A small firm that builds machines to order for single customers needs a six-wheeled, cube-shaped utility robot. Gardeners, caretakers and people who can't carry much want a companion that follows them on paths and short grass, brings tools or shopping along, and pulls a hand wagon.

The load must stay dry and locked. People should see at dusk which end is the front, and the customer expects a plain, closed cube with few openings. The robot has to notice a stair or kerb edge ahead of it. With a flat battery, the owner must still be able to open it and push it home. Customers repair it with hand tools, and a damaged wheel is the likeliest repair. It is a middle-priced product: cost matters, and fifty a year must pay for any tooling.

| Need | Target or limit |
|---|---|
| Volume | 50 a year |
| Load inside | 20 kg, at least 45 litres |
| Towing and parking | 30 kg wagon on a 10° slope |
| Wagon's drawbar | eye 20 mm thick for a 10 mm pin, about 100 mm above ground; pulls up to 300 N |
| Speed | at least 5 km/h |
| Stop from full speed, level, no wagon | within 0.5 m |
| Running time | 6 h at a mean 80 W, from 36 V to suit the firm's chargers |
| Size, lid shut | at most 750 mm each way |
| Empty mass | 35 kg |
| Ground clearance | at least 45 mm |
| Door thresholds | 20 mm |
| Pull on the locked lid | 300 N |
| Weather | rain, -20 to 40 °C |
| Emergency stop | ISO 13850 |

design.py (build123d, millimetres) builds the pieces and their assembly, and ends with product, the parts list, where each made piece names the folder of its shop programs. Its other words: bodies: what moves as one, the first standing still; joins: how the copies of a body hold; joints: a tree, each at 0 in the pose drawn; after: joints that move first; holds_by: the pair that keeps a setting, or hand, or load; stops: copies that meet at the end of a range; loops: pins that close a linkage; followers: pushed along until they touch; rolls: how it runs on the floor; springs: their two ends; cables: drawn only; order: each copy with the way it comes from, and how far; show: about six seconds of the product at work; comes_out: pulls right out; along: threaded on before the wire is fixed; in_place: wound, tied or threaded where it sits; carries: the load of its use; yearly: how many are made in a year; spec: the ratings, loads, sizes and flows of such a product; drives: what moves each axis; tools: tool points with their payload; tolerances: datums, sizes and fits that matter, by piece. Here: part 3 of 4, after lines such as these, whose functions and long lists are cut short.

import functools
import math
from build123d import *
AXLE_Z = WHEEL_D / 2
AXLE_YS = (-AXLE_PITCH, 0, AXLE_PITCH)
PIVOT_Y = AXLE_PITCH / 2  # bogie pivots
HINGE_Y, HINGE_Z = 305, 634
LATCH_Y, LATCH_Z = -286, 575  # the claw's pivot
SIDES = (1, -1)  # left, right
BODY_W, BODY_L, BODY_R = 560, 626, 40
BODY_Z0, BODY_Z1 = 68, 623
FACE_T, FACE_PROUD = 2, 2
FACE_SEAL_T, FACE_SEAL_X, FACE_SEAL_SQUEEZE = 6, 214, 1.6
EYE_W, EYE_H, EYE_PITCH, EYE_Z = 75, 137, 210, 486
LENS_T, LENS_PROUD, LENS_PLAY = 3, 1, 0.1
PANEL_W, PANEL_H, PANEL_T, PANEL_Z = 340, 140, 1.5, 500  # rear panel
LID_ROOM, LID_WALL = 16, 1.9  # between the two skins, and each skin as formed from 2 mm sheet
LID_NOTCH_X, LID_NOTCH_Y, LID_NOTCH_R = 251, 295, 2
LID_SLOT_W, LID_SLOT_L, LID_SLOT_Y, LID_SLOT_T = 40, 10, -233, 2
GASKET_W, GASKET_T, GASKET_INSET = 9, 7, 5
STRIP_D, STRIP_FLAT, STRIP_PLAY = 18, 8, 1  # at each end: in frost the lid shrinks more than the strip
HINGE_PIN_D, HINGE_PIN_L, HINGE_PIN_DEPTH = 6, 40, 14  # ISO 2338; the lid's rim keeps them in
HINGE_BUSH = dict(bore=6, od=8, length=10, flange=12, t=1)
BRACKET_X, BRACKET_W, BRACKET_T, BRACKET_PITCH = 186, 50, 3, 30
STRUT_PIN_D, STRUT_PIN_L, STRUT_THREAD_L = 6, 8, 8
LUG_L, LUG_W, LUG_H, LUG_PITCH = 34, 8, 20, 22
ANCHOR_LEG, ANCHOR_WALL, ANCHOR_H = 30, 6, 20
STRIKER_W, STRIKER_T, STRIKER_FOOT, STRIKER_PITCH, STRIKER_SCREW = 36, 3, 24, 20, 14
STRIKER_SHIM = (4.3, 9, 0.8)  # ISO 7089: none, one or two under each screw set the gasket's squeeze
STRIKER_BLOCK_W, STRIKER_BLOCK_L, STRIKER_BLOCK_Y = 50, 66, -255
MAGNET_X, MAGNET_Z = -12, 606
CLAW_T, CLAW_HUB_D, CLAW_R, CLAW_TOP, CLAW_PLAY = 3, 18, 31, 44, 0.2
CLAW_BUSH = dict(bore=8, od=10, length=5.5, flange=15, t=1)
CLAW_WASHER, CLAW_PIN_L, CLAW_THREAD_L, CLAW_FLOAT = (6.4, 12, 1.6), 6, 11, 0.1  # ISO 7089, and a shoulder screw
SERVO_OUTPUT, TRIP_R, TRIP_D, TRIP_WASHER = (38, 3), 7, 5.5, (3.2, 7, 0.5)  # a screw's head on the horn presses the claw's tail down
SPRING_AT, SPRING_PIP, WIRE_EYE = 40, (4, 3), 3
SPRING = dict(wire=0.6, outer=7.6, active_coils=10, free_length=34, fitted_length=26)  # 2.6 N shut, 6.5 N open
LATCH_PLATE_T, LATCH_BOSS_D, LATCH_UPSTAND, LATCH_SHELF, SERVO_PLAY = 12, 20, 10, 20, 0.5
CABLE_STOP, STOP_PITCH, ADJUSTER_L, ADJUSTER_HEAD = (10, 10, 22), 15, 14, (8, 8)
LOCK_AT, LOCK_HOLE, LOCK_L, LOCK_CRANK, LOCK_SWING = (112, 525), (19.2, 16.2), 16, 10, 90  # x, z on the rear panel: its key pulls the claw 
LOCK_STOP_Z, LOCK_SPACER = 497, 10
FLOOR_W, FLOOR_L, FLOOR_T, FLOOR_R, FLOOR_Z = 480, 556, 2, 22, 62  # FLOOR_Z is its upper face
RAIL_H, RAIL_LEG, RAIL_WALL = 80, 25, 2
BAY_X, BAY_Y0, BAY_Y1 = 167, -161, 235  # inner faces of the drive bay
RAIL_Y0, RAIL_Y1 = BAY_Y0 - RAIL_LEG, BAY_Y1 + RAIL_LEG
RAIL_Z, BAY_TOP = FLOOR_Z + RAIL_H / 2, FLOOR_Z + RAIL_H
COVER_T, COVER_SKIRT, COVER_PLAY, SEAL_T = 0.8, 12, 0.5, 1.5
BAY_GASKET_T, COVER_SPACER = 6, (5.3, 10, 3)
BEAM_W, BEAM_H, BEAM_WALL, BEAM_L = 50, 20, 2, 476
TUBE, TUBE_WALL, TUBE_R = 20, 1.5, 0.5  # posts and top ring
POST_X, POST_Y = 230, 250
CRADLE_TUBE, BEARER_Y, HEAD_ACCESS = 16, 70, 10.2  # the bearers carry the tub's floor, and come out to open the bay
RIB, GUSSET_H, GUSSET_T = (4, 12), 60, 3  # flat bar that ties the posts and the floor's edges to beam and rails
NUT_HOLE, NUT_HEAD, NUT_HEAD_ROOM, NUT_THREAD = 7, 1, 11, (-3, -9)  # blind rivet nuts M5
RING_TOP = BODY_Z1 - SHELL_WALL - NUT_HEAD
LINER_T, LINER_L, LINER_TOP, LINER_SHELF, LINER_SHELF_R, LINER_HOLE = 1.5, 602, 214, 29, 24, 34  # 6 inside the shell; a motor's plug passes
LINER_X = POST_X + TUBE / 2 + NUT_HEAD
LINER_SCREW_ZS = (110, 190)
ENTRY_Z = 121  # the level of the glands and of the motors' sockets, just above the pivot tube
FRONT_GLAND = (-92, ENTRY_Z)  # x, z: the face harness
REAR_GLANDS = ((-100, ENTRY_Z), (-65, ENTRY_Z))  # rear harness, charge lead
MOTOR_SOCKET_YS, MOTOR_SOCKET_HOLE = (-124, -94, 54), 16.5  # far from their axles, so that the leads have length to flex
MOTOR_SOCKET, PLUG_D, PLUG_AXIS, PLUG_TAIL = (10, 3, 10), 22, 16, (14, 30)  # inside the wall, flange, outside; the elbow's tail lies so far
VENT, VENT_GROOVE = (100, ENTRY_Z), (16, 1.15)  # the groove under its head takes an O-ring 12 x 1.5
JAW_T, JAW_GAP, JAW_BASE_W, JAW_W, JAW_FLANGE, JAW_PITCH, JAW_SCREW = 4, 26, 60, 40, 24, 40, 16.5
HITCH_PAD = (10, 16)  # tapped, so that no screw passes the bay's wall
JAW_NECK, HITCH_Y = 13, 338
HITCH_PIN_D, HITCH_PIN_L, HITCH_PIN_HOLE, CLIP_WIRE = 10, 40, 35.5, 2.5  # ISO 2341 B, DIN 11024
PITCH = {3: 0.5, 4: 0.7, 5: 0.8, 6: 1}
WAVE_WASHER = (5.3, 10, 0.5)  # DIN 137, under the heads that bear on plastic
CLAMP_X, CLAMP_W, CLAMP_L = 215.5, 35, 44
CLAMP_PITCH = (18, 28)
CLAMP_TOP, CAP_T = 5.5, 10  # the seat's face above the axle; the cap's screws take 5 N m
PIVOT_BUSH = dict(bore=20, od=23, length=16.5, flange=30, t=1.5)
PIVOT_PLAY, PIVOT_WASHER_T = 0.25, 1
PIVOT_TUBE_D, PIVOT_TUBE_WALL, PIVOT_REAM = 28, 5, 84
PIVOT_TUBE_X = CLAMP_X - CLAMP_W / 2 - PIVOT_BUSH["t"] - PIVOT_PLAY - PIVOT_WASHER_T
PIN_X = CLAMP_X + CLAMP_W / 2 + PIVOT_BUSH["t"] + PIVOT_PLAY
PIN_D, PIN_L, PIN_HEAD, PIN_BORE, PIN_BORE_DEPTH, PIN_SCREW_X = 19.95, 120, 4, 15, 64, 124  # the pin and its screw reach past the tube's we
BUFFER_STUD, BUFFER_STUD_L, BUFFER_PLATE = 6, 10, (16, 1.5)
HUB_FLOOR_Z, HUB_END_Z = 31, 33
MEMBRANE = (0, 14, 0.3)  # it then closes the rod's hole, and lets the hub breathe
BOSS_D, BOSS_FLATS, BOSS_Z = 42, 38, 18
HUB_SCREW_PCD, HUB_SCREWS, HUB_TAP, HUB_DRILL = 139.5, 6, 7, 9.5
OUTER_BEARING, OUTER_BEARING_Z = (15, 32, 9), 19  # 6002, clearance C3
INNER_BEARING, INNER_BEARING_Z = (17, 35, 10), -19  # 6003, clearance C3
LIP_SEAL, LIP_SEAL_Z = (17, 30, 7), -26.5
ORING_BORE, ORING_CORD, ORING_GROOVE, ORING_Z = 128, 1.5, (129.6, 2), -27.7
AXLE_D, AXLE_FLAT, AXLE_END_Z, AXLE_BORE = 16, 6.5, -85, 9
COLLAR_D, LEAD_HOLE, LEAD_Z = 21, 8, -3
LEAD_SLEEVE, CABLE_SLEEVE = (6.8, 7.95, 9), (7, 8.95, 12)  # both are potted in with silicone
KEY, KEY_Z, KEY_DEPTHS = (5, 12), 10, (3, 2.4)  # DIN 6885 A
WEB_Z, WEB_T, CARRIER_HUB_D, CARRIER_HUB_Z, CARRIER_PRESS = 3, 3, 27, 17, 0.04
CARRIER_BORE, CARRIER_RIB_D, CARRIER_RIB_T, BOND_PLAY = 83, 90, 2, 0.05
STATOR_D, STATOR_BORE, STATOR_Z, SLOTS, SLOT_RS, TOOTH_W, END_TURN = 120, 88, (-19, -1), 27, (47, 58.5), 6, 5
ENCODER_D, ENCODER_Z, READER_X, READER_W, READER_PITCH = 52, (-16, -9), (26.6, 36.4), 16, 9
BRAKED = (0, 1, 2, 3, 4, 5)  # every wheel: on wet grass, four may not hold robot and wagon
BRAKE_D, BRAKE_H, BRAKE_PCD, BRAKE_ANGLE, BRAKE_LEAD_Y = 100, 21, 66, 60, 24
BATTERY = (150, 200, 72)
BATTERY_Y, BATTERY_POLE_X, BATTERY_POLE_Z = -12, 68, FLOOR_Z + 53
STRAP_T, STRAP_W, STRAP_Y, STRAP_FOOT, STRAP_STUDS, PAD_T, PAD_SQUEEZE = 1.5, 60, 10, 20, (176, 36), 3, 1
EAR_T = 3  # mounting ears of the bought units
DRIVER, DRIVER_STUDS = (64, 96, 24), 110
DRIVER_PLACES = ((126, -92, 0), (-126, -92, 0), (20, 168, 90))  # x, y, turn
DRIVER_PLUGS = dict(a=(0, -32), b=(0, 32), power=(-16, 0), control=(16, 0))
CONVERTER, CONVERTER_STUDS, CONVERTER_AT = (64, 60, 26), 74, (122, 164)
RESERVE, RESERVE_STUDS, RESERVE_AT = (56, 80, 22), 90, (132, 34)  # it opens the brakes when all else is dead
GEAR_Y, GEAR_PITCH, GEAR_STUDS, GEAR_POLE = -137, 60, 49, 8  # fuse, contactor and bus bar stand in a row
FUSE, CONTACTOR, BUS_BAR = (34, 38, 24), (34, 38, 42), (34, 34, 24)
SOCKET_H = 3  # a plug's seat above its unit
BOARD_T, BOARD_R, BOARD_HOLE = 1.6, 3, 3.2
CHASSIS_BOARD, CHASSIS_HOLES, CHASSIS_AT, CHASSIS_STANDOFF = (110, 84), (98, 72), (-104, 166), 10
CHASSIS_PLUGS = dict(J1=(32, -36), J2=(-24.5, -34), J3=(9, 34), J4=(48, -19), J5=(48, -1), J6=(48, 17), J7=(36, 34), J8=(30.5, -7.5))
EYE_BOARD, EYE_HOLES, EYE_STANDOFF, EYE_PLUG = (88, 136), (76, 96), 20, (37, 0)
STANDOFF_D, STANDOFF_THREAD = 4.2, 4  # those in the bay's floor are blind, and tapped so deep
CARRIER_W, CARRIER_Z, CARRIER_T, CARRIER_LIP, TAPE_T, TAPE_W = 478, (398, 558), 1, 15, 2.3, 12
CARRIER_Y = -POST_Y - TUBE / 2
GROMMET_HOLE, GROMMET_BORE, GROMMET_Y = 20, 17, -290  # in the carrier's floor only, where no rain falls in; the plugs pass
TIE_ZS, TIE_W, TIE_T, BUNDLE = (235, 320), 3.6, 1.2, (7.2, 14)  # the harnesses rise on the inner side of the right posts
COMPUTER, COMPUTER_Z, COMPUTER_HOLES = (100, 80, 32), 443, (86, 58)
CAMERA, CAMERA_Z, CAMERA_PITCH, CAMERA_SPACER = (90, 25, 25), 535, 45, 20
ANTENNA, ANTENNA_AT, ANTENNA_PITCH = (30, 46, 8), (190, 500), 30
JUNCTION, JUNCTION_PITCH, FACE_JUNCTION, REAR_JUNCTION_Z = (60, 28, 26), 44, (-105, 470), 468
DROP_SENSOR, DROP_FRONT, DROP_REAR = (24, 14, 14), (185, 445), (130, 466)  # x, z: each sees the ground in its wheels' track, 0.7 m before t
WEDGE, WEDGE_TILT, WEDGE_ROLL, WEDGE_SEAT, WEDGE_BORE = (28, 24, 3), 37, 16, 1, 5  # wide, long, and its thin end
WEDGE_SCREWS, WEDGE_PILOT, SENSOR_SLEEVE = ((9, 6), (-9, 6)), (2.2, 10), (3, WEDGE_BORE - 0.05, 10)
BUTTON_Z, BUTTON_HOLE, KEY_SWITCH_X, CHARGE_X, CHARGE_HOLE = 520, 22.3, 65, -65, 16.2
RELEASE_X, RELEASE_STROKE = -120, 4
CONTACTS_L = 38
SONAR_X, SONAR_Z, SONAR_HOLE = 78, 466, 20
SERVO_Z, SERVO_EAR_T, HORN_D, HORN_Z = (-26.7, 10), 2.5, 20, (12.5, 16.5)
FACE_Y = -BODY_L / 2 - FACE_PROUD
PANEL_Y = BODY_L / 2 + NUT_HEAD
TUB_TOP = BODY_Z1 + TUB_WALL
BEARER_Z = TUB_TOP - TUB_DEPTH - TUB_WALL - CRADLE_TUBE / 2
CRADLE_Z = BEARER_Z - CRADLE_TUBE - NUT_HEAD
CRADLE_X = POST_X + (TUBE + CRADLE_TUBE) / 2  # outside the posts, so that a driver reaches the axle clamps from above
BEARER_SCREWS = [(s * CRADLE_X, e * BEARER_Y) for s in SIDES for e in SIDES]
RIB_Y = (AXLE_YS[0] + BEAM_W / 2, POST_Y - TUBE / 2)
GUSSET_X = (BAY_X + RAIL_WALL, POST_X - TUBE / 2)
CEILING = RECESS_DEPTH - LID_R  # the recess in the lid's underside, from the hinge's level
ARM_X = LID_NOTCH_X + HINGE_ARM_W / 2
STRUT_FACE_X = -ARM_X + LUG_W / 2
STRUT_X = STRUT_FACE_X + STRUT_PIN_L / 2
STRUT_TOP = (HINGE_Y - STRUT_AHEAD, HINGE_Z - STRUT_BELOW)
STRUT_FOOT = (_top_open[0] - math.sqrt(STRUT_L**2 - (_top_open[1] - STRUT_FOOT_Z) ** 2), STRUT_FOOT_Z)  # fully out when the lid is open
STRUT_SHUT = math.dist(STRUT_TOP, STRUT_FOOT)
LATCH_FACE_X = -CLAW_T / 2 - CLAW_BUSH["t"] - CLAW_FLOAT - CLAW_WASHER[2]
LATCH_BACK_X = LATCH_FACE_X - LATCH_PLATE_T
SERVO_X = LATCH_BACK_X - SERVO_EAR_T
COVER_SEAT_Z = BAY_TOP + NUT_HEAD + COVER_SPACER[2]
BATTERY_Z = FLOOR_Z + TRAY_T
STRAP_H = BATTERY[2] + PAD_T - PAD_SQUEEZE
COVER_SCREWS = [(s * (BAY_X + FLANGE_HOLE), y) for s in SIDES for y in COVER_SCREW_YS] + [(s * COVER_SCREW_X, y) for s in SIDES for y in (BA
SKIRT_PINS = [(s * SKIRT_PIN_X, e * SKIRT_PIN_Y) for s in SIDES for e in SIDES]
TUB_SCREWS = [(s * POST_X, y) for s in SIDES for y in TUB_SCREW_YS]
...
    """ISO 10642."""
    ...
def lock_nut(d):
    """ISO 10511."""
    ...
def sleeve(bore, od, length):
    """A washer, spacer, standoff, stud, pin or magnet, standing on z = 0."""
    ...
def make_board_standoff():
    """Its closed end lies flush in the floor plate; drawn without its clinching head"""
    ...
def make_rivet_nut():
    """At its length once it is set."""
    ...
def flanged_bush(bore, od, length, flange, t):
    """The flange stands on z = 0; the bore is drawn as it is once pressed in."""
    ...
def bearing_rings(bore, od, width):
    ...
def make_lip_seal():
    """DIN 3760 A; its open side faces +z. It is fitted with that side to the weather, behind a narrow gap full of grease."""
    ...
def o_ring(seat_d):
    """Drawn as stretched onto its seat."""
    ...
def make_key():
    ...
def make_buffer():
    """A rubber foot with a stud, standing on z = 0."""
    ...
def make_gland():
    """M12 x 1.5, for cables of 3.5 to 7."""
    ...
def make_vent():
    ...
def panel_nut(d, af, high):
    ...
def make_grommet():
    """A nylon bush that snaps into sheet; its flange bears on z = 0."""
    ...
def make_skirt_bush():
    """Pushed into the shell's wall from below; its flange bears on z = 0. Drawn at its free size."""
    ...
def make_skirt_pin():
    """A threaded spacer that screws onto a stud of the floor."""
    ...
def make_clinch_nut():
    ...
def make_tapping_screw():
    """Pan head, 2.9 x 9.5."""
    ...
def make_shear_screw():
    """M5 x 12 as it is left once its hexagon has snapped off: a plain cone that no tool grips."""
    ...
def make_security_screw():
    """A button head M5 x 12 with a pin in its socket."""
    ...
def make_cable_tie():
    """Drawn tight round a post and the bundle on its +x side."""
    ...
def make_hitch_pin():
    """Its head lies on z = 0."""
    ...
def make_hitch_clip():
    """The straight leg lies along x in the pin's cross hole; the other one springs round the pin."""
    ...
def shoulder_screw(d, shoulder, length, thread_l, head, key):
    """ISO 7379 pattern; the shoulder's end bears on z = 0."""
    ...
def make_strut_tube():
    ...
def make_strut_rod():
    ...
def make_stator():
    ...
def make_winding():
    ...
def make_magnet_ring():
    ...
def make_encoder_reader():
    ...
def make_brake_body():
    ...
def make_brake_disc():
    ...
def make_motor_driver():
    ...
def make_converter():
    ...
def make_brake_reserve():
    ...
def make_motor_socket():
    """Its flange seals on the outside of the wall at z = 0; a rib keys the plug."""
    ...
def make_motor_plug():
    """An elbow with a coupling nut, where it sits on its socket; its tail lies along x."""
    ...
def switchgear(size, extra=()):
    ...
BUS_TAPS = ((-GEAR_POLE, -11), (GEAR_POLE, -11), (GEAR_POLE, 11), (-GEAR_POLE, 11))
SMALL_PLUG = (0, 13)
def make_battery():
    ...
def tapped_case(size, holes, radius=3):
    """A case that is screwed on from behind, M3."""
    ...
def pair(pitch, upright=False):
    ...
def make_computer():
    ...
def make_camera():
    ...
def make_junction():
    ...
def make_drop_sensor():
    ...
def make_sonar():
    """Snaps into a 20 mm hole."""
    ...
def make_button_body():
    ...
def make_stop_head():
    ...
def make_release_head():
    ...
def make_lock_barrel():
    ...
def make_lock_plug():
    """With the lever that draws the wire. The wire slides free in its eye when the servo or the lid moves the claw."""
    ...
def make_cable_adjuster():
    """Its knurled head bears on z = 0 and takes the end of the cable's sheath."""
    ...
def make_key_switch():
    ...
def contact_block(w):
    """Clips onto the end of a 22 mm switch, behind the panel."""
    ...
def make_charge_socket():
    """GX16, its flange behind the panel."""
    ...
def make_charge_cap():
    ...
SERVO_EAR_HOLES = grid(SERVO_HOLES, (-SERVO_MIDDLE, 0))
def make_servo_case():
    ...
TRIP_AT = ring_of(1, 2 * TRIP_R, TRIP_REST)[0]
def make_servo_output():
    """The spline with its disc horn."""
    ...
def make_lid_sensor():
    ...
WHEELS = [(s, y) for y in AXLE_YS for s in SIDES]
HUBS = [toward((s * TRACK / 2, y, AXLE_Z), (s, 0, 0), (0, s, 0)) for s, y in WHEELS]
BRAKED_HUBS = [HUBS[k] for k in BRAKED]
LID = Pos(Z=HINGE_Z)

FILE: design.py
REAR = toward((0, PANEL_Y, PANEL_Z), Y, BACK_X)
LATCH = toward((0, LATCH_Y, LATCH_Z), X)
SERVO_AT = toward((SERVO_X, LATCH_Y + SERVO_OUTPUT[0], LATCH_Z + SERVO_OUTPUT[1]), X, Z)
CABLE_STOPS = [LATCH * Pos(*STOP_AT, LATCH_FACE_X), toward((LOCK_WIRE_X, PANEL_Y - LOCK_SPACER, LOCK_STOP_Z), FRONT)]
ADJUSTERS = [stop * toward((0, -CABLE_STOP[1] / 2, STOP_WIRE), FRONT) for stop in CABLE_STOPS]
SPRING_FOOT = (0, LATCH_Y + SPRING_AT, LATCH_Z + SPRING_TOP - SPRING["fitted_length"])
LOCK = toward((LOCK_AT[0], PANEL_Y + PANEL_T, LOCK_AT[1]), Y)
SWITCHES = [toward((x, PANEL_Y + PANEL_T, BUTTON_Z), Y) for x in SWITCH_XS]
STRUT_WAY = tuple((b - a) / STRUT_SHUT for a, b in zip((0, *STRUT_TOP), (0, *STRUT_FOOT)))  # from the lid down
CHASSIS_Z = FLOOR_Z - FLOOR_T + CHASSIS_STANDOFF
EYE_Y = CARRIER_Y - EYE_STANDOFF
CARRIER_FRONT = CARRIER_Y - CARRIER_T
LID_SENSOR_AT = (LATCH_BACK_X + LATCH_PLATE_T / 2, LATCH_Y + 12, LATCH_Z + LATCH_TOP)
WEDGES = [
    *[toward((s * DROP_FRONT[0], CARRIER_FRONT, DROP_FRONT[1]), FRONT) * Rot(Z=s * WEDGE_ROLL) for s in SIDES],
    *[toward((s * DROP_REAR[0], PANEL_Y + PANEL_T, DROP_REAR[1]), Y, BACK_X) * Rot(Z=-s * WEDGE_ROLL) for s in SIDES],
]
WEDGE_WALLS = (CARRIER_T, CARRIER_T, PANEL_T, PANEL_T)
MOTOR_SOCKETS = [  # x of each: the way to its axle
    toward((s * (BAY_X + RAIL_WALL), y, ENTRY_Z), (s, 0, 0), Y if axle > y else FRONT) for axle, y in zip(AXLE_YS, MOTOR_SOCKET_YS) for s in SIDES
]
FRONT_WALL, REAR_WALL = BAY_Y0 - RAIL_WALL, BAY_Y1 + RAIL_WALL

GLANDS = [((FRONT_GLAND[0], FRONT_WALL, FRONT_GLAND[1]), FRONT), *[((x, REAR_WALL, z), Y) for x, z in REAR_GLANDS]]  # the hexagon's seat, and the way that the dome points
VENT_AT = ((VENT[0], REAR_WALL, VENT[1]), Y)
RIVET_NUTS = [  # the part that holds it, the head's seat, and the way that it faces
    *[("Left rail-1" if x > BAY_X else "Right rail-1" if x < -BAY_X else "Front cross member-1" if y < 0 else "Rear cross member-1", (x, y, BAY_TOP), Z) for x, y in COVER_SCREWS],
    *[(post, (s * (POST_X + TUBE / 2), e * POST_Y, z), (s, 0, 0)) for post, s, e in (("Left front post-1", 1, -1), ("Rear post-1", 1, 1), ("Right front post-1", -1, -1), ("Rear post-2", -1, 1)) for z in LINER_SCREW_ZS],
    *[("Ring side-1" if x > 0 else "Ring side-2", (x, y, RING_TOP), Z) for x, y in TUB_SCREWS],
    *[("Ring rear-1", (x, POST_Y, RING_TOP), Z) for x in BRACKET_XS],
    ("Ring front-1", (LATCH_BACK_X + LATCH_PLATE_T / 2, TUBE / 2 - POST_Y, RING_TOP - TUBE / 2), Y),
    *[("Cradle side-1" if x > 0 else "Cradle side-2", (x, y, CRADLE_Z + CRADLE_TUBE / 2), Z) for x, y in BEARER_SCREWS],
    *[("Body shell-1", (x, BODY_L / 2, PANEL_Z + z), Y) for x, z in PANEL_SCREWS],
]


def each_hub(*locals_, hubs=HUBS):
    return [hub * local for hub in hubs for local in locals_ or (Location(),)]


def under(x, y, z):
    """A screw that goes in from below."""
    return toward((x, y, z), DOWN)


def copies(places, piece):
    return [place * piece for place in places]


if __name__ == "__main__":
    inner_6003, outer_6003 = bearing_rings(*INNER_BEARING)
    inner_6002, outer_6002 = bearing_rings(*OUTER_BEARING)
    buffer_rubber, buffer_stud = make_buffer()
    pivots = [(s, Pos(s * CLAMP_X, PIVOT_Y, AXLE_Z)) for s in SIDES]
    ring_z = RING_TOP - TUBE / 2

    liner_seats = [toward((s * (LINER_X + LINER_T), e * POST_Y, z), (s, 0, 0)) for s in SIDES for e in SIDES for z in LINER_SCREW_ZS]
    m5x12, m5x16, m3x6, wave_washer = button_screw(5, 12), button_screw(5, 16), button_screw(3, 6), sleeve(*WAVE_WASHER)
    assembly = Compound(children=[
        Pos(Z=FLOOR_Z - FLOOR_T) * make_floor_plate(),  # Floor plate-1
        toward((BAY_X, RAIL_Y, RAIL_Z), Y, Z) * make_left_rail(),  # Left rail-1
        toward((-BAY_X, RAIL_Y, RAIL_Z), FRONT, Z) * make_right_rail(),  # Right rail-1
        toward((0, BAY_Y0, RAIL_Z), X, Z) * make_front_cross_member(),  # Front cross member-1
        toward((0, BAY_Y1, RAIL_Z), BACK_X, Z) * make_rear_cross_member(),  # Rear cross member-1
        toward((0, AXLE_YS[0], FLOOR_Z + BEAM_H / 2), X, Y) * make_front_beam(),  # Front beam-1
        toward((0, PIVOT_Y, AXLE_Z), X, Z) * make_pivot_tube(),  # Pivot tube-1
        *copies([Pos(s * CLAMP_X, AXLE_YS[0], AXLE_Z) for s in SIDES], make_axle_seat()),  # Axle seat
        Pos(POST_X, -POST_Y, POST_Z) * make_left_front_post(),  # Left front post-1
        Pos(-POST_X, -POST_Y, POST_Z) * make_right_front_post(),  # Right front post-1
        *copies([toward((s * POST_X, POST_Y, POST_Z), Z, (s, 0, 0)) for s in SIDES], make_rear_post()),  # Rear post
        toward((0, -POST_Y, ring_z), X, Z) * make_ring_front(),  # Ring front-1
        toward((0, POST_Y, ring_z), X, Z) * make_ring_rear(),  # Ring rear-1
        *copies([toward((s * POST_X, 0, ring_z), Y, Z) for s in SIDES], make_ring_side()),  # Ring side
        *copies([toward((s * CRADLE_X, 0, CRADLE_Z), Y, Z) for s in SIDES], make_cradle_side()),  # Cradle side
        *copies([toward((s * (FLOOR_W - RIB[0]) / 2, RIB_Y[0], FLOOR_Z + RIB[1] / 2), Y) for s in SIDES], make_floor_rib()),  # Floor rib
        *copies([toward((s * POST_X, (TUBE + RIB[0]) / 2 - POST_Y, FLOOR_Z), Z, Y) for s in SIDES], make_post_packer()),  # Post packer
        *copies([toward((s * GUSSET_X[0], RAIL_Y1 - GUSSET_T / 2, FLOOR_Z + RAIL_WALL + GUSSET_H / 2), (s, 0, 0)) for s in SIDES], make_post_gusset()),  # Post gusset
        *copies([toward((-JAW_BASE_W / 2, JAW_Y - HITCH_PAD[0] / 2, z), X) for _, z in JAW_SCREWS[::2]], make_hitch_pad()),  # Hitch pad
        toward((STRUT_FACE_X - ANCHOR_WALL, STRUT_FOOT[0], RING_TOP - TUBE), FRONT, DOWN) * make_strut_anchor(),  # Strut anchor-1
        *copies([toward(seat, way) for _, seat, way in RIVET_NUTS], make_rivet_nut()),  # Rivet nut
        *copies([Pos(x, y, FLOOR_Z - FLOOR_T) for x, y in STUDS], sleeve(0, 4, 12)),  # Stud
        *copies([Pos(x, y, FLOOR_Z - FLOOR_T) for x, y in grid(CHASSIS_HOLES, CHASSIS_AT)], make_board_standoff()),  # Board standoff
        *copies([Pos(x, y, FLOOR_Z) for x, y in SKIRT_PINS], make_skirt_pin()),  # Skirt pin
        *copies([toward(*seat) for seat in GLANDS], make_gland()),  # Cable gland
        toward(*VENT_AT) * make_vent(),  # Membrane vent-1
        toward(*VENT_AT) * Pos(Z=VENT_GROOVE[1] / 2) * o_ring(12),  # Vent O-ring-1
        *copies([toward(*seat) * under(0, 0, -RAIL_WALL) for seat in (*GLANDS, VENT_AT)], panel_nut(12, 15, 4)),  # Gland nut
        *copies(MOTOR_SOCKETS, make_motor_socket()),  # Motor socket
        *copies([seat * under(0, 0, -RAIL_WALL) for seat in MOTOR_SOCKETS], panel_nut(16, 19, 3)),  # Motor socket nut
        *copies(MOTOR_SOCKETS, make_motor_plug()),  # Motor plug
        *copies([Pos(x, y, FLOOR_Z) for x, y in BUFFERS], buffer_rubber),  # Bogie buffer
        *copies([Pos(x, y, FLOOR_Z) for x, y in BUFFERS], buffer_stud),  # Bogie buffer stud
        *copies([toward((0, JAW_Y, RAIL_Z + e * JAW_GAP / 2), (0, 0, e), (e, 0, 0)) for e in SIDES], make_hitch_jaw()),  # Hitch jaw
        *copies([toward((x, JAW_Y + JAW_T, z), Y) for x, z in JAW_SCREWS], cap_screw(6, 12)),  # Hitch screw, thread lock
        Pos(0, HITCH_Y, RAIL_Z + JAW_GAP / 2 + JAW_T) * make_hitch_pin(),  # Hitch pin-1
        Pos(0, HITCH_Y, RAIL_Z + JAW_GAP / 2 + JAW_T - HITCH_PIN_HOLE) * make_hitch_clip(),  # Hitch clip-1
        *copies([Pos(x, y, FLOOR_Z) * Rot(Z=turn) for x, y, turn in DRIVER_PLACES], make_motor_driver()),  # Motor driver
        Pos(*CONVERTER_AT, FLOOR_Z) * make_converter(),  # Converter-1
        Pos(*RESERVE_AT, FLOOR_Z) * make_brake_reserve(),  # Brake reserve-1
        Pos(-GEAR_PITCH, GEAR_Y, FLOOR_Z) * switchgear(FUSE, [SMALL_PLUG]),  # Fuse holder-1
        Pos(0, GEAR_Y, FLOOR_Z) * switchgear(CONTACTOR, [SMALL_PLUG]),  # Contactor-1
        Pos(GEAR_PITCH, GEAR_Y, FLOOR_Z) * switchgear(BUS_BAR, BUS_TAPS),  # Bus bar-1
        Pos(*CHASSIS_AT, CHASSIS_Z) * make_chassis_board(),  # Chassis board-1
        Pos(Z=FLOOR_Z) * make_battery_tray(),  # Battery tray-1
        Pos(0, BATTERY_Y, BATTERY_Z) * make_battery(),  # Battery-1
        Pos(0, STRAP_Y, BATTERY_Z + STRAP_H - PAD_T) * make_battery_pad(),  # Battery pad-1
        Pos(0, STRAP_Y, BATTERY_Z) * make_battery_strap(),  # Battery strap-1
        *copies([Pos(x, y, FLOOR_Z + EAR_T) for x, y in UNIT_STUDS] + [Pos(x, y, BATTERY_Z + STRAP_T) for x, y in BATTERY_STUDS], lock_nut(4)),  # Stud nut
        *copies([under(x, y, FLOOR_Z - FLOOR_T) for x, y in BUFFERS], lock_nut(BUFFER_STUD)),  # Buffer nut
        *copies([Pos(x, y, CHASSIS_Z + BOARD_T) for x, y in grid(CHASSIS_HOLES, CHASSIS_AT)], button_screw(3, 5)),  # Chassis board screw, thread lock
        Pos(Z=COVER_SEAT_Z - BAY_GASKET_T) * make_bay_gasket(),  # Bay gasket-1
        *copies([Pos(x, y, BAY_TOP + NUT_HEAD) for x, y in COVER_SCREWS], sleeve(*COVER_SPACER)),  # Bay spacer
        Pos(0, RAIL_Y, COVER_SEAT_Z) * make_bay_cover(),  # Bay cover-1
        *copies([Pos(x, y, COVER_SEAT_Z + COVER_T) for x, y in COVER_SCREWS], m5x16),  # Bay screw, thread lock
        *copies([at for _, at in pivots], make_bogie_arm()),  # Bogie arm
        *copies([at * toward((e * CLAMP_W / 2, 0, 0), (e, 0, 0)) for _, at in pivots for e in SIDES], flanged_bush(**PIVOT_BUSH)),  # Pivot bush
        *copies([toward((s * PIVOT_TUBE_X, PIVOT_Y, AXLE_Z), (s, 0, 0)) for s in SIDES], sleeve(20.1, 28, PIVOT_WASHER_T)),  # Thrust washer
        *copies([toward((s * PIN_X, PIVOT_Y, AXLE_Z), (s, 0, 0), (0, s, 0)) for s in SIDES], make_pivot_pin()),  # Pivot pin
        *copies([Pos(s * PIN_SCREW_X, PIVOT_Y, AXLE_Z + PIVOT_TUBE_D / 2) for s in SIDES], sunk_screw(5, 16)),  # Pivot screw, thread lock
        *copies([toward((s * LINER_X, 0, 0), Z, (s, 0, 0)) for s in SIDES], make_well_liner()),  # Well liner
        *copies(liner_seats, wave_washer),  # Liner washer
        *copies([seat * Pos(Z=WAVE_WASHER[2]) for seat in liner_seats], m5x12),  # Liner screw
        *copies([Pos(s * CLAMP_X, y, AXLE_Z + AXLE_FLAT) for s, y in WHEELS], make_axle_cap()),  # Axle cap
        *copies([Pos(*spot, AXLE_Z + AXLE_FLAT + CAP_T) for s, y in WHEELS for spot in grid(CLAMP_PITCH, (s * CLAMP_X, y))], cap_screw(6, 20)),  # Clamp screw, thread lock
        *copies(HUBS, make_axle()),  # Axle
        *copies(each_hub(Pos(0, KEY_Y, KEY_Z)), make_key()),  # Key
        *copies(each_hub(toward((0, AXLE_BORE / 2, LEAD_Z), Y)), sleeve(*LEAD_SLEEVE)),  # Lead grommet
        *copies(each_hub(Pos(Z=AXLE_END_Z)), sleeve(*CABLE_SLEEVE)),  # Cable grommet
        *copies(HUBS, make_stator_carrier()),  # Stator carrier
        *copies(HUBS, make_stator()),  # Motor stator
        *copies(HUBS, make_winding()),  # Motor winding
        *copies(HUBS, make_magnet_ring()),  # Motor rotor
        *copies(HUBS, make_encoder_reader()),  # Encoder reader
        *copies(each_hub(*[Pos(x, y, WEB_TOP) for x, y in READER_SCREWS]), sunk_screw(3, 8)),  # Reader screw, thread lock
        *copies(each_hub(Pos(Z=ENCODER_Z[0])), sleeve(BOSS_D + BOND_PLAY, ENCODER_D, ENCODER_Z[1] - ENCODER_Z[0])),  # Encoder ring
        *copies(BRAKED_HUBS, make_brake_body()),  # Brake body
        *copies(BRAKED_HUBS, make_brake_disc()),  # Brake disc
        *copies(each_hub(*[under(x, y, WEB_Z) for x, y in BRAKE_SCREWS], hubs=BRAKED_HUBS), button_screw(4, 10)),  # Brake screw, thread lock
        *copies(each_hub(Pos(Z=INNER_BEARING_Z)), inner_6003),  # Cover bearing inner ring
        *copies(each_hub(Pos(Z=INNER_BEARING_Z)), outer_6003),  # Cover bearing outer ring
        *copies(each_hub(Pos(Z=OUTER_BEARING_Z)), inner_6002),  # Shell bearing inner ring
        *copies(each_hub(Pos(Z=OUTER_BEARING_Z)), outer_6002),  # Shell bearing outer ring
        *copies(each_hub(under(0, 0, LIP_SEAL_Z + LIP_SEAL[2])), make_lip_seal()),  # Shaft seal
        *copies(each_hub(Pos(Z=ORING_Z)), o_ring(ORING_GROOVE[0])),  # Hub O-ring
        *copies(HUBS, make_hub_shell()),  # Hub shell
        *copies(HUBS, make_hub_cover()),  # Hub cover
        *copies(each_hub(*[under(x, y, COVER_Z) for x, y in ring_of(HUB_SCREWS, HUB_SCREW_PCD)]), button_screw(3, 8)),  # Hub screw, thread lock
        *copies(HUBS, make_tyre()),  # Tyre
        *copies(each_hub(Pos(Z=HUB_END_Z)), sleeve(*MEMBRANE)),  # Hub vent
        *copies(HUBS, make_hubcap()),  # Hubcap
        *copies([Pos(-POST_X, e * POST_Y, z) for e in (-1, 1) for z in TIE_ZS], make_cable_tie()),  # Cable tie
        Location() * make_body_shell(),  # Body shell-1
        *copies([Pos(x, y, BODY_Z0) for x, y in SKIRT_PINS], make_skirt_bush()),  # Skirt bush
        *copies([toward((0, e * BEARER_Y, BEARER_Z), X, Z) for e in SIDES], make_tub_bearer()),  # Tub bearer
        *copies([Pos(x, y, BEARER_Z - CRADLE_TUBE / 2 + TUBE_WALL) for x, y in BEARER_SCREWS], m5x12),  # Bearer screw, thread lock
        Pos(Z=TUB_TOP) * make_cargo_tub(),  # Cargo tub-1
        *copies([Pos(x, y, TUB_TOP) for x, y in TUB_SCREWS], wave_washer),  # Tub washer
        *copies([Pos(x, y, TUB_TOP + WAVE_WASHER[2]) for x, y in TUB_SCREWS], m5x16),  # Tub screw
        *copies([Pos(X=s * BRACKET_X) for s in SIDES], make_hinge_bracket()),  # Hinge bracket
        *copies([Pos(x, POST_Y, RING_TOP + NUT_HEAD + BRACKET_T) for x in BRACKET_XS], m5x12),  # Bracket screw, thread lock
        Pos(0, HINGE_Y, HINGE_Z) * make_hinge_strip(),  # Hinge strip-1
        *copies([toward((x, HINGE_Y + STRIP_FLAT + BRACKET_T, HINGE_Z), Y) for x in BRACKET_XS], make_shear_screw()),  # Strip screw, thread lock
        *copies([toward((s * (STRIP_L / 2 - HINGE_PIN_DEPTH), HINGE_Y, HINGE_Z), (s, 0, 0)) for s in SIDES], sleeve(0, HINGE_PIN_D, HINGE_PIN_L)),  # Hinge pin
        *copies([toward((s * LID_NOTCH_X, HINGE_Y, HINGE_Z), (-s, 0, 0)) for s in SIDES], flanged_bush(**HINGE_BUSH)),  # Hinge bush
        *copies([Pos(s * ARM_X, HINGE_Y, HINGE_Z) for s in SIDES], make_hinge_arm()),  # Hinge arm
        toward((0, LID_NOTCH_Y - LID_ROOM / 2, HINGE_Z), X) * make_lid_spine(),  # Lid spine-1
        LID * make_lid_liner(),  # Lid liner-1
        LID * make_lid_skin(),  # Lid skin-1
        Pos(Z=STRIKER_TOP) * make_lid_core(),  # Lid core-1
        LID * Pos(Z=CEILING - GASKET_T) * make_lid_gasket(),  # Lid gasket-1
        LID * Pos(0, LID_SLOT_Y, LID_ROOM / 2) * make_slot_insert(),  # Slot insert-1
        Pos(0, STRIKER_BLOCK_Y, STRIKER_TOP) * make_striker_block(),  # Striker block-1
        *copies([Pos(s * STRIKER_PITCH / 2, STRIKER_SCREW_Y, STRIKER_SEAT) for s in SIDES], sleeve(*STRIKER_SHIM)),  # Striker shim
        Pos(0, LATCH_Y, LATCH_Z) * make_striker(),  # Striker-1
        *copies([under(s * STRIKER_PITCH / 2, STRIKER_SCREW_Y, STRIKER_SEAT - STRIKER_T) for s in SIDES], button_screw(4, 10)),  # Striker screw, thread lock
        toward((MAGNET_X, LATCH_Y + STRIKER_T / 2, MAGNET_Z), Y) * sleeve(0, 6, 3),  # Lid magnet-1
        LID * Pos(-ARM_X, STRUT_TOP[0], -LID_ROOM / 2) * make_strut_lug(),  # Strut lug-1
        *copies([LID * under(-ARM_X, STRUT_TOP[0] + e * LUG_PITCH / 2, -LID_ROOM / 2 - LUG_H) for e in SIDES], cap_screw(4, 30)),  # Lug screw, thread lock
        toward((STRUT_X, *STRUT_TOP), STRUT_WAY, X) * make_strut_tube(),  # Gas spring tube-1
        toward((STRUT_X, *STRUT_FOOT), tuple(-v for v in STRUT_WAY), X) * make_strut_rod(),  # Gas spring rod-1
        *copies([toward((STRUT_FACE_X, *eye), X) for eye in (STRUT_TOP, STRUT_FOOT)], shoulder_screw(5, STRUT_PIN_D, STRUT_PIN_L, STRUT_THREAD_L, 10, 3)),  # Strut screw, thread lock
        LATCH * Pos(Z=LATCH_BACK_X) * make_latch_bracket(),  # Latch bracket-1
        LATCH * Pos(Z=LATCH_BACK_X) * toward(LATCH_SCREW_AT, X) * button_screw(5, 20),  # Latch screw, thread lock-1
        SERVO_AT * make_servo_case(),  # Latch servo case-1
        SERVO_AT * make_servo_output(),  # Latch servo output-1
        *copies([SERVO_AT * under(x, y, 0) for x, y in SERVO_EAR_HOLES], button_screw(4, 12)),  # Servo screw, thread lock
        SERVO_AT * Pos(*TRIP_AT, HORN_Z[1]) * sleeve(*TRIP_WASHER),  # Trip washer-1
        SERVO_AT * Pos(*TRIP_AT, HORN_Z[1] + TRIP_WASHER[2]) * cap_screw(3, 4),  # Trip screw, thread lock-1
        LATCH * Pos(Z=-CLAW_T / 2) * make_latch_claw(),  # Latch claw-1
        LATCH * under(0, 0, -CLAW_T / 2) * flanged_bush(**CLAW_BUSH),  # Claw bush-1
        LATCH * Pos(Z=LATCH_FACE_X) * sleeve(*CLAW_WASHER),  # Claw washer-1
        LATCH * Pos(Z=LATCH_FACE_X + CLAW_WASHER[2]) * shoulder_screw(6, CLAW_BUSH["bore"], CLAW_PIN_L, CLAW_THREAD_L, 13, 4),  # Claw screw, thread lock-1
        Pos(*SPRING_FOOT) * make_latch_spring(),  # Latch spring-1
        *copies(CABLE_STOPS, make_cable_stop()),  # Cable stop
        *copies([stop * under(x, y, -wall) for stop, wall in zip(CABLE_STOPS, (LATCH_PLATE_T, LOCK_SPACER + PANEL_T)) for x, y in pair(STOP_PITCH)], button_screw(3, 20)),  # Cable stop screw, thread lock
        *copies([CABLE_STOPS[1] * under(x, y, 0) for x, y in pair(STOP_PITCH)], sleeve(3.2, 6, LOCK_SPACER)),  # Cable stop spacer
        *copies(ADJUSTERS, make_cable_adjuster()),  # Cable adjuster
        Pos(*LID_SENSOR_AT) * make_lid_sensor(),  # Lid sensor-1
        Location() * make_face_carrier(),  # Face carrier-1
        *copies([toward((x, CARRIER_FRONT, z), FRONT) for x, z in CARRIER_SCREWS], make_clinch_nut()),  # Carrier nut
        *copies([toward((x, CARRIER_Y + TUBE_WALL, z), Y) for x, z in CARRIER_SCREWS], button_screw(5, 8)),  # Carrier screw, thread lock
        *copies([under(x, GROMMET_Y, CARRIER_Z[0]) for x in GROMMET_XS], make_grommet()),  # Grommet
        *copies([toward((x, CARRIER_Y, z), FRONT) for x, z in EYE_STANDOFFS], sleeve(3, STANDOFF_D, EYE_STANDOFF)),  # Eye standoff
        *copies([toward((s * EYE_PITCH / 2, EYE_Y, EYE_Z), FRONT) for s in SIDES], make_eye_board()),  # Eye board
        *copies([toward((x, EYE_Y - BOARD_T, z), FRONT) for x, z in EYE_STANDOFFS], m3x6),  # Eye board screw, thread lock
        toward((0, CARRIER_FRONT, COMPUTER_Z), FRONT) * make_computer(),  # Computer-1
        *copies([toward((s * ANTENNA_AT[0], CARRIER_FRONT, ANTENNA_AT[1]), FRONT) for s in SIDES], tapped_case(ANTENNA, pair(ANTENNA_PITCH, True))),  # Ranging antenna
        *copies([toward((FACE_JUNCTION[0], CARRIER_Y, FACE_JUNCTION[1]), Y), toward((0, PANEL_Y, REAR_JUNCTION_Z), FRONT)], make_junction()),  # Harness junction
        *copies([toward((x, CARRIER_Y, z), Y) for x, z in UNIT_SCREWS] + [toward((x, CARRIER_FRONT, z), FRONT) for x, z in JUNCTION_SCREWS], m3x6),  # Unit screw, thread lock
        *copies(WEDGES, make_sensor_wedge()),  # Sensor wedge
        *copies([wedge * WEDGE_SLOPE * Pos(Z=-WEDGE_SEAT) for wedge in WEDGES], make_drop_sensor()),  # Drop sensor
        *copies([wedge * under(x, y, -wall) for wedge, wall in zip(WEDGES, WEDGE_WALLS) for x, y in WEDGE_SCREWS], make_tapping_screw()),  # Wedge screw

        *copies([wedge * Pos(Z=-2 * PANEL_T) for wedge in WEDGES[2:]], sleeve(*SENSOR_SLEEVE)),  # Sensor grommet
        toward((0, CARRIER_FRONT - CAMERA_SPACER, CAMERA_Z), FRONT) * make_camera(),  # Depth camera-1
        *copies([toward((x, CARRIER_FRONT, z), FRONT) for x, z in CAMERA_SCREWS], sleeve(3.2, 6, CAMERA_SPACER)),  # Camera spacer
        *copies([toward((x, CARRIER_Y, z), Y) for x, z in CAMERA_SCREWS], cap_screw(3, 25)),  # Camera screw, thread lock
        *copies([toward((0, FACE_Y + FACE_T + TAPE_T, z + e * (CARRIER_LIP - TAPE_W / 2)), FRONT) for z, e in zip(CARRIER_Z, (-1, 1))], make_face_tape()),  # Face tape
        *copies([toward((s * FACE_SEAL_X, CARRIER_FRONT, sum(CARRIER_Z) / 2), (s, 0, 0), (0, 0, s)) for s in SIDES], make_face_seal()),  # Face seal
        Location() * make_face_window(),  # Face window-1
        *copies([toward((s * EYE_PITCH / 2, FACE_Y - LENS_PROUD + LENS_T, EYE_Z), FRONT) for s in SIDES], make_eye_lens()),  # Eye lens
        REAR * make_rear_panel(),  # Rear panel-1
        REAR * Pos(Z=-SEAL_T) * make_panel_gasket(),  # Panel gasket-1
        *copies([REAR * Pos(x, z, PANEL_T) for x, z in PANEL_SCREWS], make_security_screw()),  # Panel screw, thread lock
        *copies([toward((x, PANEL_Y + PANEL_T, REAR_JUNCTION_Z), Y) for x, _ in pair(JUNCTION_PITCH)], m3x6),  # Junction screw, thread lock
        SWITCHES[0] * make_button_body(),  # Emergency stop body-1
        SWITCHES[0] * make_stop_head(),  # Emergency stop head-1
        SWITCHES[0] * contact_block(20),  # Emergency stop contacts-1
        SWITCHES[1] * make_key_switch(),  # Key switch-1
        SWITCHES[1] * contact_block(10),  # Key switch contacts-1
        SWITCHES[2] * make_button_body(),  # Brake release body-1
        SWITCHES[2] * make_release_head(),  # Brake release head-1
        SWITCHES[2] * contact_block(20),  # Brake release contacts-1
        *copies([switch * under(0, 0, -PANEL_T) for switch in SWITCHES], sleeve(22, 29, 6)),  # Switch ring nut
        LOCK * make_lock_barrel(),  # Lid lock barrel-1
        LOCK * make_lock_plug(),  # Lid lock plug-1
        LOCK * under(0, 0, -PANEL_T) * panel_nut(19, 22, 3),  # Lid lock nut-1
        toward((CHARGE_X, PANEL_Y, BUTTON_Z), Y) * make_charge_socket(),  # Charge socket-1
        toward((CHARGE_X, PANEL_Y + PANEL_T, BUTTON_Z), Y) * panel_nut(16, 19, 2),  # Charge socket nut-1
        toward((CHARGE_X, PANEL_Y, BUTTON_Z), Y) * make_charge_cap(),  # Charge socket cap-1
        *copies([toward((s * SONAR_X, PANEL_Y + PANEL_T, SONAR_Z), Y) for s in SIDES], make_sonar()),  # Ultrasonic sensor
    ])


# ================================================================ wiring
def cable(d, body, corners, finish="black rubber", bend=3.2):
    """A lead along straight runs, bent round each corner at so many diameters."""
    points, radius = [Vector(c) for c in corners], bend * d
    ways = [(b - a).normalized() for a, b in zip(points, points[1:])]
    through = [(points[0], ways[0])]
    for corner, before, after in zip(points[1:], ways, ways[1:]):
        turn = math.radians(before.get_angle(after))
        reach, middle = radius * math.tan(turn / 2), (before + after).normalized()
        crown = corner + (after - before).normalized() * radius * (1 / math.cos(turn / 2) - 1)
        through += [(corner - before * reach, before), (crown, middle), (corner + after * reach, after)]
    through.append((points[-1], ways[-1]))
    return {"d": d, "finish": finish, "through": [[body, [round(v, 2) for v in p], [round(v, 4) for v in way]] for p, way in through]}


def on_hub(k, *corners):
    return [(HUBS[k] * Pos(*c)).position for c in corners]


def driver_plug(k, name):
    x, y, turn = DRIVER_PLACES[k]
    return tuple((Pos(x, y, FLOOR_Z + DRIVER[2] + SOCKET_H) * Rot(Z=turn) * Pos(*DRIVER_PLUGS[name])).position)


def board_plug(name):
    return CHASSIS_AT[0] + CHASSIS_PLUGS[name][0], CHASSIS_AT[1] + CHASSIS_PLUGS[name][1], CHASSIS_Z + BOARD_T


def gear_plug(k, size, spot):
    return k * GEAR_PITCH + spot[0], GEAR_Y + spot[1], FLOOR_Z + size[2] + SOCKET_H


def above(point, z):
    return point[0], point[1], z


def overhead(d, start, end, height, *via, finish="black rubber"):
    """From a socket up to that height above the floor, across the bay, and down into another."""
    z = FLOOR_Z + height
    return cable(d, "frame", [start, above(start, z), *[above(v, z) for v in via], above(end, z), end], finish)


def up_the_post(end, d, beside):
    """The run through the ties of the front (-1) or rear (1) post, so far beside its middle."""
    return [(TUBE / 2 - POST_X + d / 2 + 0.1, end * (POST_Y + beside), z) for z in (TIE_ZS[0] - 18, TIE_ZS[1] + 18)]


AXLE_BODIES = ["frame", "frame", "left bogie", "right bogie", "left bogie", "right bogie"]
BREAKOUT_Z = -14  # in the axle, where the motor cable parts into its leads


def motor_cable(k):
    """Out of the axle and in a free bow along the rail, 75 long or more, to its plug."""
    s, y = WHEELS[k]
    tail = (MOTOR_SOCKETS[k] * Pos(PLUG_TAIL[1], 0, PLUG_AXIS)).position
    lead = cable(CABLE_SLEEVE[0], "frame", [*on_hub(k, (0, 0, BREAKOUT_Z)), (s * (BAY_X + 4.5), y, AXLE_Z), tail + Vector(0, 0.15 * (y - tail.Y)), tail])
    for point in lead["through"][:3]:
        point[0] = AXLE_BODIES[k]
    return lead


def motor_tail(k):
    """From the socket's back to the driver."""
    s, start = WHEELS[k][0], (MOTOR_SOCKETS[k] * Pos(Z=-RAIL_WALL - MOTOR_SOCKET[0])).position
    plug = driver_plug(*((0, "a"), (1, "a"), (0, "b"), (1, "b"), (2, "a"), (2, "b"))[k])
    return cable(5, "frame", [start, *[start - Vector(14 * s, 0)] * (k > 1), above(plug, ENTRY_Z), plug])


def hub_leads(k):
    """Six bundles lie round the middle of the sleeve: three phases, Hall sensors with the thermistor, encoder, brake."""
    turns, coil, reader = STATOR_Z[0] - 3.2, SLOT_RS[0] - 0.5, READER_SCREWS[0][0]
    encoder, brake, halls, *phases = [(x, LEAD_Z + z) for x, z in ring_of(6, 4.3, 30)]
    runs = [
        *[(1.8, "yellow plastic", (x, z), [(x, 34, z), (x, 34, turns), (x, coil, turns)]) for x, z in phases],
        (2.4, "grey plastic", halls, [(halls[0], 24, halls[1]), (-24, 24, halls[1]), (-24, 24, turns), (*ring_of(1, 2 * coil, 135)[0], turns)]),
        (2.1, "grey plastic", encoder, [(encoder[0], 22, encoder[1]), (reader, 22, encoder[1]), (reader, READER_W / 2, encoder[1])]),
        *[(1.6, "blue plastic", brake, [(0, BRAKE_LEAD_Y, brake[1]), (0, BRAKE_LEAD_Y, WEB_TOP)])] * (k in BRAKED),
    ]
    return [cable(d, AXLE_BODIES[k], on_hub(k, (x, LEAD_Z - z - 0.8, BREAKOUT_Z), (x, LEAD_Z - z - 0.8, z), *run), colour) for d, colour, (x, z), run in runs]


def over_the_sill(x, z, d, beside):
    """Out of a rear gland and up, inside the notch in the shell's sill, to the rear post."""
    return [(x, 285, z), (x, 285, z + 35), (x, POST_Y + beside, z + 70), *up_the_post(1, d, beside)]


def bay_cables():
    front, rear = BATTERY_Y - BATTERY[1] / 2 + 4, BATTERY_Y + BATTERY[1] / 2 - 4
    fuse_in, fuse_out = (gear_plug(-1, FUSE, (e * GEAR_POLE, 0)) for e in (-1, 1))
    line, load = (gear_plug(0, CONTACTOR, (e * GEAR_POLE, 0)) for e in (-1, 1))
    plus, minus = (gear_plug(1, BUS_BAR, (e * GEAR_POLE, 0)) for e in (-1, 1))
    taps = [gear_plug(1, BUS_BAR, spot) for spot in BUS_TAPS]
    feed, output = ((CONVERTER_AT[0], CONVERTER_AT[1] + y, FLOOR_Z + CONVERTER[2] + SOCKET_H) for y in (-18, 18))
    red, grey = "red plastic", "grey plastic"
    return [
        cable(5, "frame", [(-BATTERY_POLE_X, front, BATTERY_POLE_Z), above(fuse_in, BATTERY_POLE_Z), fuse_in], red),
        cable(5, "frame", [(BATTERY_POLE_X, front, BATTERY_POLE_Z), above(minus, BATTERY_POLE_Z), minus]),
        overhead(5, fuse_out, line, 65, finish=red),
        overhead(5, load, plus, 65, finish=red),
        overhead(6, taps[1], driver_plug(0, "power"), 61),
        overhead(6, taps[0], driver_plug(1, "power"), 73, (-110, taps[0][1])),
        overhead(6, taps[2], driver_plug(2, "power"), 69, (112, -120), (112, 130)),
        overhead(3, gear_plug(-1, FUSE, SMALL_PLUG), (feed[0] - 5, *feed[1:]), 78, (-30, -118), (140, -118), (140, 100), finish=red),
        overhead(3, taps[3], (feed[0] + 5, *feed[1:]), 74, (150, -126), (150, 100)),
        overhead(4, output, board_plug("J1"), 75, finish=grey),
        overhead(3, board_plug("J7"), gear_plug(0, CONTACTOR, SMALL_PLUG), 79, (-104, 120), (-104, -124), finish=grey),
        overhead(4, board_plug("J4"), driver_plug(1, "control"), 65, (-112, 100), finish=grey),
        overhead(4, board_plug("J5"), driver_plug(0, "control"), 63, (-20, 104), (134, 104), (134, -70), finish=grey),
        overhead(4, board_plug("J6"), driver_plug(2, "control"), 47, finish=grey),
        overhead(4, board_plug("J8"), (*RESERVE_AT, FLOOR_Z + RESERVE[2] + SOCKET_H), 78, (-40, 96), (95, 96), finish=red),
        cable(6, "frame", [(CHARGE_X, rear, ENTRY_Z), *over_the_sill(*REAR_GLANDS[1], 6, 3.6), (CHARGE_X, 281, 440), (CHARGE_X, 281, BUTTON_Z), (CHARGE_X, PANEL_Y - 12, BUTTON_Z)]),
    ]


def face_cables():
    """The junction hangs behind the face's box; each lead into the box drops below it and rises through its floor."""
    (gx, gz), (jx, jz), grey = FRONT_GLAND, FACE_JUNCTION, "grey plastic"
    side, bottom, top, loop = jx + JUNCTION[0] / 2, jz - JUNCTION[1] / 2, jz + JUNCTION[1] / 2, CARRIER_Z[0] - 15
    plug, y, near = board_plug("J2"), CARRIER_Y + JUNCTION[2] / 2, CARRIER_FRONT - 5

    def into_box(d, at, lane, x, depth, *onward):
        """lane: how far behind the junction's middle it crosses to its grommet."""
        return cable(d, "frame", [(jx + at, y + lane, bottom), (jx + at, y + lane, loop + 2 * lane), (x, y + lane, loop + 2 * lane), (x, depth, loop), *onward], grey)

    leads = [cable(7, "frame", [plug, above(plug, gz), (gx, 80, gz), (gx, -240, gz), (gx, -240, 175), *up_the_post(-1, 7, 0), (jx - 24, y, 410), (jx - 24, y, bottom)])]
    for s, x, wedge, at in zip(SIDES, GROMMET_XS, WEDGES, (24, -6)):
        sensor = (wedge * WEDGE_SLOPE * Pos(-s * DROP_SENSOR[0] / 2, 0, DROP_SENSOR[2] / 2)).position
        leads.append(into_box(3, at, 4 * s, x, GROMMET_Y - 5, (x, GROMMET_Y - 5, EYE_Z), (x, EYE_Y - BOARD_T, EYE_Z)))
        leads.append(into_box(3, at, 8 * s, x + 5 * s, GROMMET_Y, (x + 5 * s, GROMMET_Y, 412), (sensor.X - 12 * s, sensor.Y - 4, sensor.Z - 3), sensor))
        leads.append(cable(3, "frame", [(s * (ANTENNA_AT[0] - ANTENNA[0] / 2), near, 496), (s * 120, near, 496), (s * 100, near, 455), (s * COMPUTER[0] / 2, near, 455)]))
    usb, x, servo = CARRIER_FRONT - CAMERA_SPACER - CAMERA[2] / 2, GROMMET_XS[1] + 5, (SERVO_AT * Pos(-SERVO_MIDDLE, 0, SERVO_Z[0])).position
    return leads + [
        into_box(4, 6, 0, x, GROMMET_Y, (x, GROMMET_Y, 420), (-COMPUTER[0] / 2, GROMMET_Y, 420)),
        cable(4, "frame", [(0, usb, CAMERA_Z - CAMERA[1] / 2), (0, usb, 492), (45, near - 4, 505), (90, near - 4, 505), (90, near - 4, 470), (COMPUTER[0] / 2, near - 4, 470)]),
        cable(3, "frame", [(jx + 12, y, top), (jx + 12, y, servo.Z), servo], "red plastic"),
        cable(3, "frame", [(jx, y, top), (jx, y, 570), (jx, LID_SENSOR_AT[1], 590), (-60, LID_SENSOR_AT[1], LID_SENSOR_AT[2] + 6), (LID_SENSOR_AT[0] - 7, LID_SENSOR_AT[1], LID_SENSOR_AT[2] + 6)], grey),
    ]


def rear_cables():
    (gx, gz), plug, y, grey = REAR_GLANDS[0], board_plug("J3"), PANEL_Y - 20, "grey plastic"
    side, bottom, top, contacts = JUNCTION[0] / 2, REAR_JUNCTION_Z - JUNCTION[1] / 2, REAR_JUNCTION_Z + JUNCTION[1] / 2, BUTTON_Z - CONTACTS_L / 2
    leads = [
        cable(7, "frame", [(gx, *plug[1:]), (gx, plug[1], gz), *over_the_sill(gx, gz, 7, -3.2), (0, y, 400), (0, y, bottom)]),
        cable(4, "frame", [(0, y, top), (0, y, contacts)], "red plastic"),
        cable(3, "frame", [(side, y - 4, top - 2), (KEY_SWITCH_X, y - 4, top - 2), (KEY_SWITCH_X, y - 4, contacts)], grey),
        cable(4, "frame", [(-side, y - 4, top - 2), (RELEASE_X, y - 4, top - 2), (RELEASE_X, y - 4, contacts)], grey),
    ]
    for s, wedge in zip(SIDES, WEDGES[2:]):
        sensor = (wedge * Pos(Z=WEDGE_MIDDLE - WEDGE_SEAT)).position
        leads.append(cable(3, "frame", [(s * side, y + 6, SONAR_Z), (s * (SONAR_X - SONAR_HOLE / 2 + 0.1), y + 6, SONAR_Z)], grey))
        leads.append(cable(3, "frame", [sensor, (sensor.X, y - 8, sensor.Z), (sensor.X, y - 8, 442), (s * 22, y - 2, 442), (s * 22, y - 2, bottom)], grey))
    return leads


def release_cable():
    """The sheath from adjuster to adjuster, round the tub's left side, and the wire's two ends."""
    (front, claw_end), (rear, lock_end) = ([(at * Pos(Z=z)).position for z in (ADJUSTER_HEAD[1], -ADJUSTER_L)] for at in ADJUSTERS)
    x, z, eyes = 214, 425, ((LATCH * Pos(SPRING_AT, SPRING_TOP - SPRING_PIP[1])).position, (LOCK * Pos(-LOCK_THROW, LOCK_THROW, 0.5 - LOCK_L)).position)
    sheath = cable(5, "frame", [front, (front.X, front.Y, z), (x, -232, z), (x, 215, z), (rear.X, rear.Y, z), rear], bend=8)
    return [sheath, *[cable(1.2, "frame", ends, "stainless steel") for ends in zip((claw_end, lock_end), eyes)]]


# ================================================================ product
def names(piece, count, first=1):
    return [f"{piece}-{k}" for k in range(first, first + count)]


def share(piece, k, count):
    """The copies that belong to the k-th wheel or bogie."""
    return names(piece, count, k * count + 1)


def made(material, finish, **more):
    return {"material": material, "finish": finish, **more}


def unit(name, material, finish, grams, threads=()):
    return {"bought": name, "material": material, "finish": finish, "grams": grams, **({"threads": list(threads)} if threads else {})}


def thread(d, pitch, z0, z1, at=(0, 0), male=False):
    return {"male": male, "d": d, "pitch": pitch, "from": [*at, z0], "to": [*at, z1]}


def tapped(spots, d=3, z0=0, z1=6.5):
    return [thread(d, PITCH[d], z0, z1, spot) for spot in spots]


def put(what, way, travel=40):
    return {"put": [what] if isinstance(what, str) else list(what), "from": list(way), "travel": travel}


def steer(what, *path):
    """Several straight moves, listed from the piece's place outward."""
    return {"put": [what] if isinstance(what, str) else list(what), "path": [list(move) for move in path]}


def group(name, steps, way=None, travel=60, path=None):
    return [{"group": name, "steps": steps}, steer("@" + name, *path) if path else put("@" + name, way, travel)]


def first(*what):
    return {"put": list(what)}


BLACK, WHITE = "black paint", "#ecebe8 plastic"
MADE = {
    "Floor plate": made("aluminium 5052-H32", BLACK),
    **{name: made("aluminium 6061-T6", BLACK) for name in (
        "Left rail", "Right rail", "Front cross member", "Rear cross member", "Front beam", "Pivot tube", "Axle seat", "Left front post",
        "Right front post", "Rear post", "Ring front", "Ring rear", "Ring side", "Cradle side", "Floor rib", "Post packer", "Post gusset", "Hitch pad",
        "Strut anchor", "Hinge strip")},
    **{name: made("aluminium 6061-T6", "aluminium") for name in ("Bogie arm", "Axle cap", "Tub bearer", "Stator carrier", "Hinge arm", "Striker block", "Strut lug", "Latch bracket", "Cable stop")},
    **{name: made("aluminium 6061-T6", "#3c3f41 paint") for name in ("Hub shell", "Hub cover")},
    **{name: made("aluminium 5052-H32", "aluminium") for name in ("Battery tray", "Battery strap", "Bay cover", "Hubcap")},
    **{name: made("aluminium 5052-H32", BLACK) for name in ("Face carrier", "Hinge bracket")},
    **{name: made("stainless steel 304", "stainless steel") for name in ("Hitch jaw", "Striker", "Latch claw", "Latch spring")},
    "Pivot pin": made("alloy steel 42CrMo4", "nickel"),  # quenched and tempered as sold, like the axles
    "Axle": made("alloy steel 42CrMo4", "nickel"),
    **{name: made("foam", "black rubber") for name in ("Bay gasket", "Panel gasket", "Face seal", "Battery pad")},  # closed-cell EPDM
    **{name: made("ASA", WHITE) for name in ("Lid skin", "Lid liner")},
    **{name: made("FR4", "green plastic") for name in ("Eye board", "Chassis board")},
    "Lid spine": made("ABS", "black plastic"),  # it grows with the skins
    "Lid core": made("foam", "light grey plastic"),  # rigid foam board
    "Lid gasket": made("foam", "black rubber"),  # semi-closed EPDM, 5 kPa at a quarter: the latch holds 35 N
    "Body shell": made("HDPE", WHITE),  # UV-stabilised
    "Cargo tub": made("ASA", "grey plastic"),
    "Well liner": made("ASA", "black plastic"),
    "Face window": made("PC", "#08090b plastic"),
    "Eye lens": made("acrylic", "#fff8e6 plastic"),
    "Slot insert": made("acrylic", "#77787a plastic"),
    "Rear panel": made("aluminium 5052-H32", "#ecebe8 paint"),
    "Tyre": made("foam", "black rubber"),
    "Sensor wedge": made("PA12", "black plastic"),
}
STANDARD = {  # the thread lock is a dry patch, which leaves the plastics beside it unharmed
    "ISO7380 M5x12": ("Liner screw", "Bearer screw, thread lock", "Bracket screw, thread lock"), "ISO7380 M5x16": ("Tub screw", "Bay screw, thread lock"),
    "ISO7380 M5x8": ("Carrier screw, thread lock",), "ISO7380 M5x20": ("Latch screw, thread lock",),
    "ISO7380 M4x10": ("Brake screw, thread lock", "Striker screw, thread lock"), "ISO7380 M4x12": ("Servo screw, thread lock",),
    "ISO7380 M3x8": ("Hub screw, thread lock",), "ISO7380 M3x20": ("Cable stop screw, thread lock",),
    "ISO7380 M3x5": ("Chassis board screw, thread lock",), "ISO7380 M3x6": ("Eye board screw, thread lock", "Unit screw, thread lock", "Junction screw, thread lock"),
    "ISO4762 M3x4": ("Trip screw, thread lock",), "TAPPING 2.9x9.5": ("Wedge screw",), "ISO7089 M3": ("Trip washer",), "ISO7089 M6": ("Claw washer",), "CLINCH M5": ("Carrier nut",),
    "ISO4762 M6x20": ("Clamp screw, thread lock",), "ISO4762 M6x12": ("Hitch screw, thread lock",), "ISO4762 M4x30": ("Lug screw, thread lock",),
    "ISO4762 M3x25": ("Camera screw, thread lock",), "ISO10642 M5x16": ("Pivot screw, thread lock",), "ISO10642 M3x8": ("Reader screw, thread lock",),
    "ISO10511 M4": ("Stud nut",), "ISO7040 M6": ("Buffer nut",), "DIN137 M5": ("Liner washer", "Tub washer"), "ISO7089 M4": ("Striker shim",),
    "STUD M4x12": ("Stud",), "STANDOFF M3x20": ("Eye standoff",), "ISO2338 6x40": ("Hinge pin",), "MAGNET 6x3": ("Lid magnet",),
    "BEARING 6003": ("Cover bearing inner ring", "Cover bearing outer ring"), "BEARING 6002": ("Shell bearing inner ring", "Shell bearing outer ring"),
    f"ORING {ORING_BORE}x{ORING_CORD}": ("Hub O-ring",), f"ORING 12x{ORING_CORD}": ("Vent O-ring",), "GLAND M12": ("Cable gland",),
}
MOTOR = "frameless outer-rotor brushless hub motor 132 x 18, 27 slots, 30 poles, 36 V, 5 N m, 180 rpm, Hall sensors and thermistor"
ENCODER = "magnetic encoder ring and reader 52, bore 42, 4096 steps"
BRAKE = "flat spring-applied brake 8 N m, 24 V 10 W, 100 x 21"
GAS_SPRING = "tailgate gas spring with eyes 6/15, stroke 150, length 375, 80 N, with a damped end stop for 1 kN"
LATCH_SERVO = "waterproof digital hobby servo, IP67, standard size, 60 g, metal gears, 1.5 N m and 1.8 A at 5 V, with potentiometer and disc horn"
STOP = "latching mushroom emergency stop, IP65, for a 22.3 hole, with a block of two NC contacts, 3 A"
KEY_SWITCH = "on-off key switch, IP65, for a 22.3 hole, with one contact block"
